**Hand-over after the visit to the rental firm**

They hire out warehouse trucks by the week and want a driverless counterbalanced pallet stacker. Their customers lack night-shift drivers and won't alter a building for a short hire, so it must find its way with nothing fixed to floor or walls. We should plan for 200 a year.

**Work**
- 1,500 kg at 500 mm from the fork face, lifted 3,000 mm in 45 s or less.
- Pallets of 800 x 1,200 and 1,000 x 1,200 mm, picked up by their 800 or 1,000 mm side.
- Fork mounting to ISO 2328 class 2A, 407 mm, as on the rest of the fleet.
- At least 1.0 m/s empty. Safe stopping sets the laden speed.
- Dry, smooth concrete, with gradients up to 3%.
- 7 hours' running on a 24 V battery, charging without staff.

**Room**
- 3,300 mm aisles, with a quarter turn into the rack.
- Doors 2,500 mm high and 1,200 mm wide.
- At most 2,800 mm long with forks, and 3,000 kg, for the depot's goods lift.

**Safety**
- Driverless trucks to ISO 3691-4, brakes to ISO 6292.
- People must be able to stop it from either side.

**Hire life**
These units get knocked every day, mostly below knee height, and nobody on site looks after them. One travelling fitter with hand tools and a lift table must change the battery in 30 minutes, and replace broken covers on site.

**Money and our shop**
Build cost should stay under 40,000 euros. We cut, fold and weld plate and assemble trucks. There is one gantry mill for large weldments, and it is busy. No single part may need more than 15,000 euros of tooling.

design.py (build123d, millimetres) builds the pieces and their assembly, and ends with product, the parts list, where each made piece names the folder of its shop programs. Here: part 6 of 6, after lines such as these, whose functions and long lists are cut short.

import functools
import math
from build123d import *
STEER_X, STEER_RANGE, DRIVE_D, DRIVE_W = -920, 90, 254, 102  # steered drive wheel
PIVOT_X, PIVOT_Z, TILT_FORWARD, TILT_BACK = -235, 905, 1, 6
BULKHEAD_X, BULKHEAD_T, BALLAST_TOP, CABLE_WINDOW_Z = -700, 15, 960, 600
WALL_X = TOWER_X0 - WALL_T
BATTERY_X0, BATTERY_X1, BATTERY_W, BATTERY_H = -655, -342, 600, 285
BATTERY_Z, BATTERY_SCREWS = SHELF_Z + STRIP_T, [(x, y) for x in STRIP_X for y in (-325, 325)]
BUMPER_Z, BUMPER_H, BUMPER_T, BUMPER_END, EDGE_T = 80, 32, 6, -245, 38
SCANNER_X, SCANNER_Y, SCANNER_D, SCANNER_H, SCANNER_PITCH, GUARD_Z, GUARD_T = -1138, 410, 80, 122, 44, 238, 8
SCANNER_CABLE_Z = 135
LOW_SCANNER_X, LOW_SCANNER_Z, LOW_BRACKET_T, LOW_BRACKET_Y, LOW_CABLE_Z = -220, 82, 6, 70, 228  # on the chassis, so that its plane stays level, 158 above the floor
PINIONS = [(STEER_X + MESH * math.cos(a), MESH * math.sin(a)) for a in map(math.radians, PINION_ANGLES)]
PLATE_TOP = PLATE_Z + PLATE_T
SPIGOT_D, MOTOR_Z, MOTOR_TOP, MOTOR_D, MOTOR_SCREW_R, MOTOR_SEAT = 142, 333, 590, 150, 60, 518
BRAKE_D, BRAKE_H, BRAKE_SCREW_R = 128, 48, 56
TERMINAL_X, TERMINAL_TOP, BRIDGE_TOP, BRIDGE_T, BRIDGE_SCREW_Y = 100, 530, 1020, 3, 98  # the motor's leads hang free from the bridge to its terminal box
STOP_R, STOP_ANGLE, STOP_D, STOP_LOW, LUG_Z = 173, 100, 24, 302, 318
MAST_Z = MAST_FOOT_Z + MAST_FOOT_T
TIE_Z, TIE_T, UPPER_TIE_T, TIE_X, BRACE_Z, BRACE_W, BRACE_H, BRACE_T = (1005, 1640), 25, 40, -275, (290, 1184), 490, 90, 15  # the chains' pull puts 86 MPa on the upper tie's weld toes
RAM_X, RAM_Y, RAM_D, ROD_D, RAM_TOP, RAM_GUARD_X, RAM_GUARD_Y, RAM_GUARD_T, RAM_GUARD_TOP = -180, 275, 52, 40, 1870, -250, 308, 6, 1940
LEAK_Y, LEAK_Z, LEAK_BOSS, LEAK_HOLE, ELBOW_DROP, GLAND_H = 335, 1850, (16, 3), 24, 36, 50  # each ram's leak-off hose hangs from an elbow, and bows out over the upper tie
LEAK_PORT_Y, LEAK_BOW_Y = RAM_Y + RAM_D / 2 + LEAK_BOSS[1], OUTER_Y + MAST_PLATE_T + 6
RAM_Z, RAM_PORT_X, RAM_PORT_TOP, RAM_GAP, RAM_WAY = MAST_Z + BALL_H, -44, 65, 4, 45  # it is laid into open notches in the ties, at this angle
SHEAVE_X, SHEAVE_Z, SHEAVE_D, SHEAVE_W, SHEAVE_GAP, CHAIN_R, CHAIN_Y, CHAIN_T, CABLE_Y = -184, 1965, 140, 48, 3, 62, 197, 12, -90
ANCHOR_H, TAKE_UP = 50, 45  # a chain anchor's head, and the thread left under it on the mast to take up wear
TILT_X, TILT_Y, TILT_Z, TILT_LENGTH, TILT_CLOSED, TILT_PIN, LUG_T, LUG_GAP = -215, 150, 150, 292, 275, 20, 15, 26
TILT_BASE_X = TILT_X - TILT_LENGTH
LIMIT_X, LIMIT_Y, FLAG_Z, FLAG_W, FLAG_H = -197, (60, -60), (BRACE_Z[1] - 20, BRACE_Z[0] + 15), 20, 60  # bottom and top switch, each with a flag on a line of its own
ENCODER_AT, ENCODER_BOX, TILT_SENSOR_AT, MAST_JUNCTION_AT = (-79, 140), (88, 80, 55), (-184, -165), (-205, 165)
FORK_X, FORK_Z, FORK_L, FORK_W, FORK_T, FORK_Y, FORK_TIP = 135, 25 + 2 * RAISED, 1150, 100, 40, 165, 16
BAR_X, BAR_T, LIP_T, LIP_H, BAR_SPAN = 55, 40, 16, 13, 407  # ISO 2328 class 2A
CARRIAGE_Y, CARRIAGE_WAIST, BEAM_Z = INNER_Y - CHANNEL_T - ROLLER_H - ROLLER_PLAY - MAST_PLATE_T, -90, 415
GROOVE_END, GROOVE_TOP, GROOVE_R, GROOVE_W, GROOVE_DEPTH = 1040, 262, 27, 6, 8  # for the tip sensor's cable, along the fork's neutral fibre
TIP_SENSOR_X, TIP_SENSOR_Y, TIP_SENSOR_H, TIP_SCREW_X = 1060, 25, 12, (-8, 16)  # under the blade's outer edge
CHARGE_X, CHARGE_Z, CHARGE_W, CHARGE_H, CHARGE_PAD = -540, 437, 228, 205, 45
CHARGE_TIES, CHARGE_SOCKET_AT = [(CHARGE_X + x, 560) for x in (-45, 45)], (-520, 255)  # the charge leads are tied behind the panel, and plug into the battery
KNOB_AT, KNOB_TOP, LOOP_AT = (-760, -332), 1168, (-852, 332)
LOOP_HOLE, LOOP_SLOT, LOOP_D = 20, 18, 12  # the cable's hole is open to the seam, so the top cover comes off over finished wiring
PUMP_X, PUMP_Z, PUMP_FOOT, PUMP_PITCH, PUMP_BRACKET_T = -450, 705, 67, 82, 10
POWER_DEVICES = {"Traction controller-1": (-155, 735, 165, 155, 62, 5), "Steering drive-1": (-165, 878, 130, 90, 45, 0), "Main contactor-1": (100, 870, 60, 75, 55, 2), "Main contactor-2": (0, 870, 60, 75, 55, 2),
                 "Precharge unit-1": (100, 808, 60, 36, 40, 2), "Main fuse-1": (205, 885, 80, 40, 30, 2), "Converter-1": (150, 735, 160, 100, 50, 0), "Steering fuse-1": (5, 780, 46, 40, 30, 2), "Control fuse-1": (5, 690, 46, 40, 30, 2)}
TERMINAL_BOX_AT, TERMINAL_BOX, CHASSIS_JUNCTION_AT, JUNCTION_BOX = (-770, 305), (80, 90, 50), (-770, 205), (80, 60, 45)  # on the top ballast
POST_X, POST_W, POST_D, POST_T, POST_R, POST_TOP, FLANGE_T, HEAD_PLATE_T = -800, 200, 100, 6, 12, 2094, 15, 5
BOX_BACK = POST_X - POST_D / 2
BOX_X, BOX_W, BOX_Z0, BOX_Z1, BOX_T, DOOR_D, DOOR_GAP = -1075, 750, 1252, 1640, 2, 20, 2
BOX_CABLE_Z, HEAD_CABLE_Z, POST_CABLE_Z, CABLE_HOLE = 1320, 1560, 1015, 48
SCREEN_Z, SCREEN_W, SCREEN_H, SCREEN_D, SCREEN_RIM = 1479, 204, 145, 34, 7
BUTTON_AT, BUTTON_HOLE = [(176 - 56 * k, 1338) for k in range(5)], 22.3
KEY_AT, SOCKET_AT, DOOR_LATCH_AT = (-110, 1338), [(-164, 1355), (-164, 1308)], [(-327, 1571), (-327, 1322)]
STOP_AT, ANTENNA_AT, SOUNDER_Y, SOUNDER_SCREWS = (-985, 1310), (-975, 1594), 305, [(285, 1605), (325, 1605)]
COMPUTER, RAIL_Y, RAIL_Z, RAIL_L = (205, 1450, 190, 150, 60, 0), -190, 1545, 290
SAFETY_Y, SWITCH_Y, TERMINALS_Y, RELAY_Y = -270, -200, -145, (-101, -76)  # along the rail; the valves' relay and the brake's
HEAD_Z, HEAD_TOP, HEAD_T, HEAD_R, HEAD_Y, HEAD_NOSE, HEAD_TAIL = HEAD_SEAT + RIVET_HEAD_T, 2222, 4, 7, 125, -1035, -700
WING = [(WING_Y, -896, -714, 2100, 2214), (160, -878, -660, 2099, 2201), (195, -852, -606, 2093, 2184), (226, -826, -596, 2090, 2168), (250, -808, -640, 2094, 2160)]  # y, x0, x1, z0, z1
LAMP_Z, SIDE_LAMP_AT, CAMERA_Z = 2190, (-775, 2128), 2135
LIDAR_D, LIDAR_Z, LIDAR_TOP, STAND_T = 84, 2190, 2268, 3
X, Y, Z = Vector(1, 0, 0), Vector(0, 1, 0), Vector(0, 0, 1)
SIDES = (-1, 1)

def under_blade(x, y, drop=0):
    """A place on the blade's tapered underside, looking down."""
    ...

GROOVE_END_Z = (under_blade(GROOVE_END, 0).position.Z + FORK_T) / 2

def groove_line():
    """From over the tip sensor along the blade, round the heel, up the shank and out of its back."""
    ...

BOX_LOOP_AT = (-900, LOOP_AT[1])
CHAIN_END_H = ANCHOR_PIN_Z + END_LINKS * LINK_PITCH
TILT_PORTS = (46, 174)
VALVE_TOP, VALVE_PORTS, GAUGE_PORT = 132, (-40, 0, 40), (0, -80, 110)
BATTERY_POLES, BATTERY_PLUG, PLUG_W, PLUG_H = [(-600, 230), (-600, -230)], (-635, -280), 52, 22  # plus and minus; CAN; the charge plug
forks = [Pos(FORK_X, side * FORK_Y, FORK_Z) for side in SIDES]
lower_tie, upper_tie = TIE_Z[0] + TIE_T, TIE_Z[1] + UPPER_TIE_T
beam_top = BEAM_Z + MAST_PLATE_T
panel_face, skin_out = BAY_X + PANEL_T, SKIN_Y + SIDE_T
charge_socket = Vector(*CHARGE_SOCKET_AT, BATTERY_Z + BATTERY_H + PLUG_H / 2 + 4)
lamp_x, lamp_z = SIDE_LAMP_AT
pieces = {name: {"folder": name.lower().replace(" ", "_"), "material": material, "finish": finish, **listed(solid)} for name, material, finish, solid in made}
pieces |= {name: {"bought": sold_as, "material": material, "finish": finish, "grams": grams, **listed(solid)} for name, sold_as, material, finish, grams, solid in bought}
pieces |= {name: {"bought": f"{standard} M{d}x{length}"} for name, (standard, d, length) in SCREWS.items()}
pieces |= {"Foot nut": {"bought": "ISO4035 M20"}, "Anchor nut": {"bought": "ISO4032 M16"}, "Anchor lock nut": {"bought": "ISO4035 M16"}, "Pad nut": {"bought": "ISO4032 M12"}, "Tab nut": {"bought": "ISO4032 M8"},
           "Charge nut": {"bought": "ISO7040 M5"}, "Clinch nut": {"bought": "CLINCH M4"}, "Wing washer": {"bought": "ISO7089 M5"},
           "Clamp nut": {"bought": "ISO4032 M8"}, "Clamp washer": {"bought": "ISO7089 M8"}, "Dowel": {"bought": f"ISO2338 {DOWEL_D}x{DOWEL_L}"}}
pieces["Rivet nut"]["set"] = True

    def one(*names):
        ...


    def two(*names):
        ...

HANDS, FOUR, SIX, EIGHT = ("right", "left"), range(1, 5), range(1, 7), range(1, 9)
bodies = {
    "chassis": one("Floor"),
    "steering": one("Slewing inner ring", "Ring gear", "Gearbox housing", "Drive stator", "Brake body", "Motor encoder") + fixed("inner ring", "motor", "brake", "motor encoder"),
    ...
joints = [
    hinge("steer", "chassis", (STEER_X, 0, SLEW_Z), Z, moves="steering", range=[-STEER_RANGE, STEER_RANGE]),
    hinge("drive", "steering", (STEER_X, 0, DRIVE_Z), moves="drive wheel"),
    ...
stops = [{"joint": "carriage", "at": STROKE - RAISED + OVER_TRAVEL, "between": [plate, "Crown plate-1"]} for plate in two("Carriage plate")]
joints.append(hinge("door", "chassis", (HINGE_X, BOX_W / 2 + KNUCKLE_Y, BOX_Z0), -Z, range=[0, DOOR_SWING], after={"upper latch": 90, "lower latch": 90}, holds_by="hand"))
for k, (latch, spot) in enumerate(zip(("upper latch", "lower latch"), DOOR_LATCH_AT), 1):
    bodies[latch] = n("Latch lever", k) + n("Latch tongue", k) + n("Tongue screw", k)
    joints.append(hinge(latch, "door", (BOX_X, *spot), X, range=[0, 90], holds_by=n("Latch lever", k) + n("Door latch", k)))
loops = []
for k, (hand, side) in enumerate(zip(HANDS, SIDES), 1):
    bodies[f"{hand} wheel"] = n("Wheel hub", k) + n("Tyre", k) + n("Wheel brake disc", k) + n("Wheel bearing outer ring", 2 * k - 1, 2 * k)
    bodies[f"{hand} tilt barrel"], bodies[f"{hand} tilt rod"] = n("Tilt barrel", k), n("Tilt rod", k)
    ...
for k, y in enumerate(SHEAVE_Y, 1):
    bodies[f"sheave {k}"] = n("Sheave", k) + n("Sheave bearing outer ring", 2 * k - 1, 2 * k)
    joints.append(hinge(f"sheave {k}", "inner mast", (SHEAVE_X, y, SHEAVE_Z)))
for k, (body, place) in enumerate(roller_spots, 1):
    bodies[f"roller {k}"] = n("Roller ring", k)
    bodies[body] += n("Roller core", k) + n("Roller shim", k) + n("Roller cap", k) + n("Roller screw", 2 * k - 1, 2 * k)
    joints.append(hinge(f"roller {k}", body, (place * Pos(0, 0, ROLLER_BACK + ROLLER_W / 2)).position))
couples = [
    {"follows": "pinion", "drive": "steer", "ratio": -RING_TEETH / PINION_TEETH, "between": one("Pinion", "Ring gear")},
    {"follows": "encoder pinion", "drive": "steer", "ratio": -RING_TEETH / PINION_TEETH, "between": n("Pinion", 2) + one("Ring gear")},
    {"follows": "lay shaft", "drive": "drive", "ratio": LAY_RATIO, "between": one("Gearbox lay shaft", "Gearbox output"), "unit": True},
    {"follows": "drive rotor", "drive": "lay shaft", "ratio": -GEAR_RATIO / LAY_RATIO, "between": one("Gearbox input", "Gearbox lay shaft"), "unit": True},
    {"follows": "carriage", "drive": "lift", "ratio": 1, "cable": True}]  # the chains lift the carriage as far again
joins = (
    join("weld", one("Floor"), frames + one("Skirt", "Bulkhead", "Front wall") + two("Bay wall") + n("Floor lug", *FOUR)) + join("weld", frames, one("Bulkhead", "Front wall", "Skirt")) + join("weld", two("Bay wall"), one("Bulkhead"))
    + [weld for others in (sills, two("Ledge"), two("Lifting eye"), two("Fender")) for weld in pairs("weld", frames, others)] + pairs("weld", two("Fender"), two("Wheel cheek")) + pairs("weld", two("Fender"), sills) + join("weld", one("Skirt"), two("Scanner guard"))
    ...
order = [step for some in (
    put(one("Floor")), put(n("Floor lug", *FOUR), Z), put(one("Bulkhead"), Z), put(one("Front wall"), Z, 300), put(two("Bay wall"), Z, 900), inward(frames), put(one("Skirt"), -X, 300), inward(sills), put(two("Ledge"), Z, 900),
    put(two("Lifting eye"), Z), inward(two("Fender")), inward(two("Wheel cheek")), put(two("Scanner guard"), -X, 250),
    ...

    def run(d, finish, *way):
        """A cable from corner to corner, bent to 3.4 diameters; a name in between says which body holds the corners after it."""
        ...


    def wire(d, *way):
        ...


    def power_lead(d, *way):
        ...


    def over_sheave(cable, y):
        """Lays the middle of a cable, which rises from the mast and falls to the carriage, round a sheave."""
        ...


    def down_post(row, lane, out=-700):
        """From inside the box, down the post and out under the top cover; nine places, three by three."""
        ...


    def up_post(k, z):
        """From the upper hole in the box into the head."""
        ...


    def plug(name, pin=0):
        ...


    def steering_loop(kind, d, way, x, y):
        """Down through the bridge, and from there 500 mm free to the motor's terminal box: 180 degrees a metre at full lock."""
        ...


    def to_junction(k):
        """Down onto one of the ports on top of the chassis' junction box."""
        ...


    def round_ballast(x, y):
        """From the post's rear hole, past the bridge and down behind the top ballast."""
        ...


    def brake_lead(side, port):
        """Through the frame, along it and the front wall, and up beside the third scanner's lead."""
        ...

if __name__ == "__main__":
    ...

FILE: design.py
    def tip_lead(fork, side):
        """Inside the fork from the sensor to the shank's back, and from there to the input module."""
        y, way = FORK_W / 2 - GROOVE_DEPTH + 3, side * TIP_SENSOR_Y - 4
        heel, top = ([edge @ (k / 3) for k in range(4)] for edge in groove_line().edges().filter_by(GeomType.CIRCLE).sort_by(SortBy.LENGTH)[1:].sort_by(Axis.Y))
        inside = [under_blade(GROOVE_END, way, 3).position, (GROOVE_END, way, GROOVE_END_Z), (GROOVE_END, y, GROOVE_END_Z), (FORK_L / 2, y, FORK_T / 2), *[(p.X, y, p.Y) for p in sorted(heel + top, key=lambda p: p.Y)]]
        return wire(3, "carriage", *[fork.position + p for p in inside], *[(run_x, v, FORK_Z + GROOVE_TOP) for v in (side * FORK_Y + y, side * 26)], (-60, side * 26, module_z))

    def stud(name, k, copy=1):
        y, z, _, _, depth, studs = POWER_DEVICES[f"{name}-{copy}"]
        return Vector(panel_face + depth + 8, y + (k - (studs - 1) / 2) * 30, z)

    rear, front, chain_end = SHEAVE_X - CHAIN_R, SHEAVE_X + CHAIN_R, upper_tie + TAKE_UP + CHAIN_END_H
    plus, minus = (Vector(*p, BATTERY_Z + BATTERY_H + 15) for p in BATTERY_POLES)
    feed, ground, battery_side, middle, live = stud("Traction controller", 4), stud("Traction controller", 0), stud("Main contactor", 1), stud("Main contactor", 0), stud("Main contactor", 0, 2)
    valve_x, safety, module_z, run_x, junction_top = PUMP_X + 63, RAIL_Z - 50, beam_top + 28, BAR_X + BAR_T / 2, BALLAST_TOP + JUNCTION_BOX[2]
    tied_z, gauge = CHARGE_TIES[0][1] + 12, Vector(PUMP_X, -55, PUMP_Z) + GAUGE_PORT

    # Each lead ends in a plug or lug and is tied to the frame every 200 mm; plugs, lugs and ties are left off
    # Supply rails
    #   Traction, 24 V, 250 A fuse: battery, fuse, disconnect, two contactors in series; 35 mm2 to the traction controller (190 A peak) and the pump (150 A), 6 mm2 behind a 40 A fuse to the steering drive (30 A).
    #   The precharge unit bridges the second contactor, which closes once the drives' capacitors are charged.
    #   Control, 24 V, 12 A: from ahead of the contactors through a 20 A fuse and the converter, 2.5 mm2 up the post to the terminals.
    #   It feeds computer, network switch, safety controller and output board, and by the loop under the box both drives' logic; all of these stay on at a stop.
    #   The key switch carries none of this current: it closes the converter's remote on/off input, by two terminals and two signal cores in the converter's cable.
    #   Charging, 24 V, 150 A: the two pads, 35 mm2 in two slack loops to a plug in the battery's fused charge socket, which is dead until the computer calls for charge over CAN.
    # Drivers
    #   Traction motor: three 16 mm2 phases (75 A rated) from the traction controller, through the steering loop.
    #   Drive brake (1.3 A): the traction controller's brake output, in series with the second safety relay, by the chassis' junction box and the steering loop.
    #   Load-wheel brakes (1 A each): the control rail through the same relay and junction box, and a lead through each side frame. The safety controller lifts them before the truck moves.
    #   Steering servo with its encoder, and the home switch: a lead each from the steering drive. Both drives, the battery and the output board hang on the computer's CAN bus.
    #   Pump contactor and the four valves (0.8 A each): the output board, whose valve feed passes through the first safety relay. Lamps and sounder: the output board, ahead of that relay.
    # Inputs of the safety controller, which passes them all to the computer over Ethernet
    #   Stop buttons, door buttons, contact edge and corner scanners: a lead each, on two channels.
    #   Motor encoder (also to the traction controller), angle encoder, pressure sensor and third scanner: the chassis' junction box and its trunk.
    #   Height encoder, limit switches and tilt sensor: the mast's junction box and its trunk. The tilt sensor's two 4 to 20 mA channels end on two analogue inputs. Each limit switch sees a flag of its own, at one end of the stroke.
    # Outputs of the safety controller
    #   The loop under the box takes both contactors' coils and mirror contacts, the precharge relay and safe torque off for both drives to the terminal box. Both safety relays are read back too.
    #   In service the motor brakes on a watched ramp, and the brakes close at rest. At a safety stop all three brakes, the traction torque and the valve feed drop at once; steering and contactors follow at rest.
    #   Laden, the truck then stops from 0.8 m/s in 0.36 m, and in 0.53 m down 3 percent. A contact that has welded bars the next start.
    #   Speed, direction and steering angle choose the scanners' fields. The truck creeps at 0.3 m/s unless the forks stand at their travel height of 300, where the carriage is clear of the third scanner. With a load above that height it creeps at 0.1.
    #   Laden and forks first it runs 0.8 m/s at most, and it is rated for gradients of 3 percent. A ram pressure that means over 1,296 kg stops the lift, or over 1,600 if the job is entered with a load centre of 500 or less.
    #   The height encoder's wire ends on the carriage: if that stands still, or the pressure falls, while the lowering valve is open, the chains are going slack and the valve shuts.
    #   If it moves unbidden, as after a failed switch on the output board, the valves' relay drops.
    # Inputs of the computer
    #   Tip sensors, heel sensors and fork camera: the input module on the carriage, and the trunk over the third sheave to the network switch. A spring keeps that trunk taut as the chains stretch.
    #   Lidar, screen and service sockets: a lead each. Head camera and antennas: the network switch.
    cables = [over_sheave([run(CHAIN_T, "blackened steel", body, (x, y, z0), (x, y, z1)) for body, x, z0, z1 in (("mast", rear, chain_end, chain_end + 20), ("carriage", front, beam_top + CHAIN_END_H + 20, beam_top + CHAIN_END_H))], y)
              for y in [side * CHAIN_Y + row * CHAIN_T for side in SIDES for row in (-1, 0, 1)]]
    cables += [
        power_lead(12, plus, (plus.X, plus.Y, 885), stud("Main fuse", 1)),
        power_lead(12, stud("Main fuse", 0), (-636, 125, 982), (-636, -318, 982), (KNOB_AT[0] + 34, -318, 982)),
        power_lead(12, (KNOB_AT[0] + 34, -344, 1010), (-611, -344, 1010), (-611, battery_side.Y, 950), battery_side),
        power_lead(12, middle, stud("Main contactor", 1, 2)),
        power_lead(12, live, (-604, -15, 790), feed),
        power_lead(12, live, (-560, -60, 870), (-560, -170, 815), (-536, -170, PUMP_Z), (-536, -120, PUMP_Z)),
        wire(12, (PUMP_X, -206, PUMP_Z), (PUMP_X, -275, PUMP_Z), (-560, -275, 620), minus),
        wire(12, ground, minus),
        power_lead(4, middle, (-600, 85, 850), (-600, 115, 808), stud("Precharge unit", 1)),
        power_lead(4, stud("Precharge unit", 0), (-600, 70, 808), (-590, 0, 850), live),
        power_lead(12, charge_socket + (12, 60, 0), charge_socket + (12, 103, 0), (-508, 358, 330), (-420, 404, 330), (-420, 404, tied_z), (CHARGE_X, 404, tied_z), (CHARGE_X, 394, CHARGE_Z + CHARGE_PAD)),
        wire(12, charge_socket + (-12, 60, 0), charge_socket + (-12, 103, 0), (-565, 358, 330), (-660, 404, 330), (-660, 401, tied_z), (-568, 401, tied_z), (-568, 400, 430), (CHARGE_X, 394, CHARGE_Z - CHARGE_PAD)),
        power_lead(6, live, (-616, 20, 810), stud("Steering fuse", 1)),
        power_lead(6, stud("Steering fuse", 0), (-590, -30, 810), (-590, -130, 900), (panel_face + 45, -130, 900)),
        wire(6, (panel_face + 45, -215, 878), (-590, -215, 878), (-590, -215, 780), ground),
        power_lead(5, battery_side, (-580, 115, 835), (-580, -10, 710), stud("Control fuse", 0)),
        power_lead(5, stud("Control fuse", 1), (-590, 50, 720), (-590, 100, 740), (panel_face + 50, 100, 740)),
        wire(5, (*BATTERY_PLUG, BATTERY_Z + BATTERY_H + 12), (*BATTERY_PLUG, 700), (BATTERY_PLUG[0], -237.5, 700)),
        wire(5, (panel_face + 50, 200, 715), (-585, 200, 715), (-585, 200, 590), (-585, -190, 590), minus),
        wire(8, (-650, -230, 878), (-650, -262, 878), (-650, -262, 585), (-650, 100, 585), (-760, 100, 585), (-800, 150, 700), (*PINIONS[0], 700), (*PINIONS[0], PLATE_TOP + 220)),
        wire(4, (STEER_X + STOP_R, 0, LUG_Z + 112), (STEER_X + STOP_R, 0, 615), (-640, 0, 615), (-640, -45, 800), (-640, -45, 878), (-640, -100, 878)),
        wire(6, (-650, -165, 812.5), (-650, -165, 833)),

        *[steering_loop(power_lead, 9, [pole, (-575, pole.Y, pole.Z), (-575, pole.Y, 1005), (STEER_X + x, pole.Y, 1050), (STEER_X + x, -5, 1050)], x, -5) for x, pole in ((10 * k - 20, stud("Traction controller", k)) for k in (1, 2, 3))],
        *[steering_loop(wire, 5, [(-810, y, 990), (STEER_X + x, y, 1040), (STEER_X + x, 7, 1040)], x, 12) for x, y in ((5, 185), (-5, 195))],
        wire(4, "steering", (STEER_X + 85, -28, TERMINAL_TOP), (STEER_X + 85, -28, MOTOR_TOP + 25), (STEER_X + 57, -28, MOTOR_TOP + 25)),
        wire(4, "steering", (STEER_X + 85, 28, TERMINAL_TOP), (STEER_X + 70, 28, MOTOR_TOP + BRAKE_H + 20), (STEER_X + 26, 12, MOTOR_TOP + BRAKE_H + 20)),
        wire(5, (*PINIONS[1], PLATE_TOP + 70), (*PINIONS[1], 720), (-1040, -15, 720), (-1040, -15, 975), (-1000, 225, 975), (-810, 225, 975)),
        wire(6, (LOW_SCANNER_X - SCANNER_D / 2, 0, 110), (-282, 0, 110), (-282, 0, LOW_CABLE_Z), (-330, 0, LOW_CABLE_Z), (-324, 118, LOW_CABLE_Z), (-324, 118, 580), (-338, 118, 620), (-338, 118, 880), (-640, 190, 1035), *to_junction(0)),
        *[brake_lead(side, port) for side, port in zip(SIDES, (4, 5))],
        wire(4, gauge, gauge - Y * 25, (-480, -160, 1020), (-520, 205, 1035), *to_junction(1)),
        wire(5, (-640, -72.5, 720), (-640, -55, 720), (-600, -55, 760), (-600, -55, 935), (-590, 220, 935), (-590, 220, 1035), *to_junction(2)),
        *[wire(4, (TERMINAL_BOX_AT[0] + 40, 270, 970 + 7 * k), (-665, 270, 970 + 7 * k), (-665, y, 970 + 7 * k), (-665, y, z), *end)
          for k, (y, z, *end) in enumerate(((147.5, 808, (-665, 130, 808)), (100, 907.5), (0, 907.5), (-76, 812.5), (-165, 923)))],

        wire(8, (-885, -125, RAIL_Z - 30), (-885, -125, 1470), (-935, -60, 1400), *down_post(0, 1), (-650, 42, POST_CABLE_Z), (-650, 42, 760), (-650, 70, 760)),
        wire(7, (-890, 110, 1420), (-935, 40, 1420), *down_post(0, 0), (-655, -85, POST_CABLE_Z), (-655, -85, 812.5)),
        wire(8, plug("valves"), plug("valves") - Z * 50, (-935, -90, 1290), *down_post(0, -1), (-560, 4, POST_CABLE_Z), (-560, 4, 860), (PUMP_X - 56, 4, 860)),
        wire(LOOP_D, (-915, -305, safety), (-915, -305, 1272), (-990, -200, 1272), (-990, 250, 1272), (*BOX_LOOP_AT, 1330), (*BOX_LOOP_AT, 1190), (*LOOP_AT, 1150), (*LOOP_AT, 988), (TERMINAL_BOX_AT[0] - TERMINAL_BOX[0] / 2, LOOP_AT[1], 988)),
        wire(8, (-885, -255, safety), (-885, -255, 1455), (-925, -70, 1430), *down_post(1, 0), (-680, 60, 1045), (-765, 150, 1045), *to_junction(3)),
        wire(4, (-890, RELAY_Y[1], safety), (-890, RELAY_Y[1], 1460), (-935, -30, 1400), *down_post(0.5, 0.5), (-700, 60, 1035), (-785, 150, 1035), *to_junction(6)),
        *[wire(6, (-900, -285 + 10 * side, safety), (-900, -285 + 10 * side, 1440), (-957, -100, 1345 + 10 * side), *down_post(-1, side, -876), *round_ballast(-876, side * 240), (-1152, side * 270, 260), (-1092, side * 322, 200), (-1092, side * 322, SCANNER_CABLE_Z),
               (SCANNER_X - 2, side * (SCANNER_Y - SCANNER_D / 2), SCANNER_CABLE_Z)) for side in SIDES],
        wire(4, (-900, -260, safety), (-900, -260, 1450), (-957, -100, 1365), *down_post(-1, 0, -886), *round_ballast(-886, -232), (-1160, -270, 260), (-1100, -328, 200), (-1100, -328, 128), (-1132, -360, 128), (-1204, -360, 128), (-1204, -360, BUMPER_Z + BUMPER_H)),
        wire(8, (-915, -245, safety), (-915, -245, 1440), (-925, -70, 1390), *down_post(1, 1), (-400, 95, 940), (-370, 95, PIVOT_Z + 15), (PIVOT_X, 95, PIVOT_Z + 15), (PIVOT_X, 0, PIVOT_Z + 15), "mast", (rear, 0, 990), (rear, 0, 1090), (-205, 40, 1130), (-205, 145, 1130), (-205, 145, lower_tie + 45)),
        over_sheave([wire(8, (-900, -205, safety), (-900, -205, 1450), (-925, -70, 1410), *down_post(1, -1), (-400, -15, 960), (-370, -15, PIVOT_Z + 15), (-215, -15, PIVOT_Z + 15),
                          "mast", (-215, -15, 780), (-215, CABLE_Y, 780), (-215, CABLE_Y, 930), (rear, CABLE_Y, 985), (rear, CABLE_Y, upper_tie + 135)),  # the bow below the lower tie is the tensioner's slack
                     run(8, "black rubber", "carriage", (front, CABLE_Y, module_z + 90), (front, CABLE_Y, module_z), (-105, -40, module_z))], CABLE_Y),

        wire(5, "mast", (LIMIT_X, 125, 1062), (LIMIT_X, LIMIT_Y[0] + 15, 1062)),
        wire(5, "mast", (-220, 165, lower_tie + 45), (-220, 165, 1160), (rear, -5, 1230), (rear, -5, 1715), (LIMIT_X, -5, 1715), (LIMIT_X, LIMIT_Y[1] + 15, 1715)),
        wire(5, "mast", (-228, 125, 1048), (-228, TILT_SENSOR_AT[1], 1048), (TILT_SENSOR_AT[0] - 20, TILT_SENSOR_AT[1], 1048)),
        wire(5, "mast", (-235, 190, 1060), (-283, 190, 1060), (-283, 190, 990), (-200, 242, 900), *[(x, y, MAST_Z + 20) for x, y in ((-200, 242), (-155, 205), (-155, 170), (ENCODER_AT[0] - ENCODER_BOX[0] / 2, 170))]),
        run(1, "stainless steel", "mast", (*ENCODER_AT, MAST_Z + ENCODER_BOX[2]), "carriage", (*ENCODER_AT, BEAM_Z)),
        wire(5, "carriage", (-60, 0, 455), (run_x - 19, 0, 450)),
        *[wire(5, "carriage", (-60, side * 12, module_z + 10), (run_x, side * 12, 480), (run_x, side * FORK_Y - 78, 480), (107, side * FORK_Y - 78, 440), (107, side * FORK_Y - 78, FORK_Z + 98)) for side in SIDES],
        *[tip_lead(fork, side) for fork, side in zip(forks, SIDES)],

        wire(6, (-890, 110, 1500), (-935, 60, 1500), *up_post(0, 2140), (POST_X, 0, 2140), (POST_X, 0, LIDAR_Z)),
        wire(6, (-943, -200, 1560), (-985, -200, 1560), (-985, -60, 1560), *up_post(1, 2130), (-900, 55, 2130), (-960, 0, CAMERA_Z), (HEAD_NOSE, 0, CAMERA_Z)),
        *[wire(4, plug("lamps", 5 * k - 15), plug("lamps", 5 * k - 15) - Z * 25, (-915, -255 + 5 * k, 1315), (-945, -100, 1450 + 5 * k), *up_post(k, z), *end) for k, z, end in (
            (2, 2165, [(-900, 50, 2165), (-960, 0, LAMP_Z), (HEAD_NOSE + 16, 0, LAMP_Z)]),
            (3, lamp_z + 15, [(lamp_x, -40, lamp_z + 15), (lamp_x, -180, lamp_z), (lamp_x, 16 - WING[-1][0], lamp_z)]),
            (4, lamp_z, [(lamp_x, 150, lamp_z), (lamp_x, WING[-1][0] - 16, lamp_z)]))],
        wire(4, plug("lamps", 10), plug("lamps", 10) - Z * 25, (-915, -220, 1315), (-950, 200, 1590), (-900, SOUNDER_Y, SOUNDER_SCREWS[0][1]), (BOX_BACK, SOUNDER_Y, SOUNDER_SCREWS[0][1])),
        wire(5, plug("supply"), plug("supply") + Z * 40, (-874, -165, 1490), (-874, -165, RAIL_Z - 30)),
        wire(5, plug("feed"), plug("feed") + Z * 25, (-874, RELAY_Y[0], 1470), (-874, RELAY_Y[0], safety)),
        wire(5, plug("bus"), plug("bus") + Z * 25, (-900, -150, 1460), (-900, 110, 1460)),
        wire(6, (-890, -150, RAIL_Z - 30), (-890, -150, 1480), (-905, -100, 1480), (-905, 110, 1480)),
        *[wire(5, (-885, -135 - 20 * k, RAIL_Z + 30), (-885, -135 - 20 * k, 1625 - 8 * k), (-885, y, 1625 - 8 * k), (-885, y, RAIL_Z + 50)) for k, y in enumerate((-250, -200))],
        *[wire(4, (-900 - 8 * k, -235, RAIL_Z + 50), (-900 - 8 * k, -235, 1615), (-900 - 8 * k, y, 1615), (-900 - 8 * k, y, RAIL_Z + 50)) for k, y in enumerate(RELAY_Y)],
        wire(5, (-973, -250, 1568), (-995, -250, 1568), (-995, -210, 1568), (-943, -210, 1568)),
        wire(5, (-943, -200, 1530), (-975, -200, 1530), (-975, 150, 1490), (-918, 150, 1490)),
        *[wire(5, (STOP_AT[0], side * (BOX_W / 2 - 43), STOP_AT[1]), (STOP_AT[0], side * 290, STOP_AT[1]), (-1000, -270 + 15 * side, 1440), (-950, -270 + 15 * side, 1470), (-950, -270 + 15 * side, RAIL_Z - 30)) for side in SIDES],
        *[wire(3, (ANTENNA_AT[0], side * (BOX_W / 2 - 16), ANTENNA_AT[1]), (ANTENNA_AT[0], side * 330, ANTENNA_AT[1]), (-930, -200 + 12 * side, 1615), (-930, -200 + 12 * side, RAIL_Z + 30)) for side in SIDES],
        # the door's leads cross to the box in a bow beside the hinges, 50 longer than its span
        wire(7, "door", (BOX_X + SCREEN_D, 60, 1440), (-1010, 60, 1440), (-1010, 335, 1400), "chassis", (-1000, 265, 1480), (-995, 335, 1560), (-890, 335, 1520), (-890, 335, 1450), (-890, 300, 1450)),
        *[wire(4, "door", (BOX_X + deep, y, z), (-1015, y, z), (-1015, y, 1385 + 4 * k), (-1020, 348, 1385 + 4 * k), "chassis", (-1025, 275, 1465 + 4 * k), (-1010, 348, 1545 + 4 * k), (-1000, *end[1:]), end)
          for k, (y, z, deep, end) in enumerate([*[(*p, 40, (-973, -240, 1525 + 4 * j)) for j, p in enumerate(BUTTON_AT)], (*KEY_AT, 40, (-908, TERMINALS_Y, RAIL_Z)), *[(*p, 16, (-918, 250 - 15 * j, 1510)) for j, p in enumerate(SOCKET_AT)]])]]

    # hoses: 1/4 inch to the rams, with a leak-off line from each ram's head to the tank, and 3/16 inch to the tilt cylinders
    leak_way = [(LEAK_Y, LEAK_Z - ELBOW_DROP), (LEAK_Y, LEAK_Z - 70), (LEAK_BOW_Y, TIE_Z[1] + 60), (LEAK_BOW_Y, TIE_Z[1] - 40), (LEAK_Y, TIE_Z[1] - 200), (LEAK_Y, 1075)]

    for side, hand in zip(SIDES, HANDS):
        port = [(PUMP_X + 45, -55, PUMP_Z + VALVE_TOP), (PUMP_X + 45, -55, PIVOT_Z - 10)] if side < 0 else [(PUMP_X - 45, -55, PUMP_Z + VALVE_TOP), (PUMP_X - 45, -55, 925), (-390, 55, PIVOT_Z - 10)]
        cables += [
            wire(13, *port, (rear, side * 55, PIVOT_Z - 10), "mast", (rear, side * RAM_Y, PIVOT_Z - 10), *[(RAM_X + RAM_PORT_X, side * RAM_Y, RAM_Z + RAM_PORT_TOP + z) for z in (100, 0)]),
            wire(9, "mast", *[(RAM_X, side * y, z) for y, z in leak_way], (-258, side * LEAK_Y, 1075), (-258, side * 210, 1075), "chassis", (-315, side * 210, 1012),
                 (-385, side * 210, 1012), *[(-385, 150, 975)] * (side < 0), (-400, 180 + 30 * side, PUMP_Z + 84))]
        for k, x in enumerate(TILT_PORTS):
            y, z = side * (TILT_Y + 25 - 25 * k), 822 - 32 * k
            low = [(TILT_BASE_X + x, side * TILT_Y, 218), "chassis", (WALL_X - 14, y, 218)] if k == 0 else [(TILT_BASE_X + x, side * TILT_Y, 260), "chassis", (WALL_X - 14, y, 400)]
            cables.append(wire(9, f"{hand} tilt barrel", (TILT_BASE_X + x, side * TILT_Y, TILT_Z + 35), *low, (WALL_X - 14, y, z), (WALL_X - 14, 38 * side - 28, z), (valve_x, 38 * side - 28, z)))

    product = {
        "name": "Driverless counterbalanced pallet stacker, 1.5 t",
        "yearly": 200,
        "pieces": pieces,
        "bodies": bodies,
        "joins": joins,
        "joints": joints,
        "stops": stops,
        "loops": loops,
        "couples": couples,
        "rolls": {"along": [1, 0, 0], "wheels": [["drive", "Drive wheel-1"], ["right wheel", "Tyre-1"], ["left wheel", "Tyre-2"]], "driven_by": "drive"},
        "drives": [
            {"joint": "drive", "by": one("Drive stator", "Drive rotor"), "rated": 160, "peak": 520, "speed": 496, "brake": True},  # 5.8 N m x 30 x 0.92; 1.1 m/s
            {"joint": "steer", "by": one("Steering servo", "Steering shaft"), "rated": 155, "peak": 400, "speed": 60},  # 0.76 N m x 50 x 4.8 x 0.85
            {"joint": "lift", "by": one("Ram barrel", "Ram rod"), "rated": 40000, "peak": 40000, "speed": 38, "brake": True},  # both rams at 160 bar, with a load-holding valve
            {"joint": "tilt", "by": one("Tilt barrel", "Tilt rod"), "rated": 30000, "peak": 30000, "speed": 2, "brake": True}],  # both cylinders at 160 bar, with pilot check valves
        "tools": [{"on": "Fork-1", "at": [FORK_X + 500, 0, FORK_Z + FORK_T], "payload_kg": 1500}],
        "carries": [{"on": two("Fork"), "newtons": 14700}],
        "cables": cables,
        "order": order,
        "show": [
            {"move": {"lift": -80, "drive": 270}, "seconds": 1.5},
            {"move": {"lift": 60, "tilt": -5}, "seconds": 1},
            {"move": {"drive": 0}, "seconds": 1},
            {"move": {"steer": 70}, "seconds": 0.6},
            {"move": {"steer": 0, "lift": 1300, "tilt": 0}, "seconds": 2},
            {"move": {"lift": 0}, "seconds": 1.5}],
        "spec": {"grams": 2400000, "size": [2520, 1048, 2268], "volts": 24, "run_hours": 7,
                 "loads": [{"on": fork, "newtons": 7350, "way": [0, 0, -1], "at": [FORK_X + 500, side * FORK_Y, FORK_Z + FORK_T]} for fork, side in zip(two("Fork"), SIDES)]},
    }
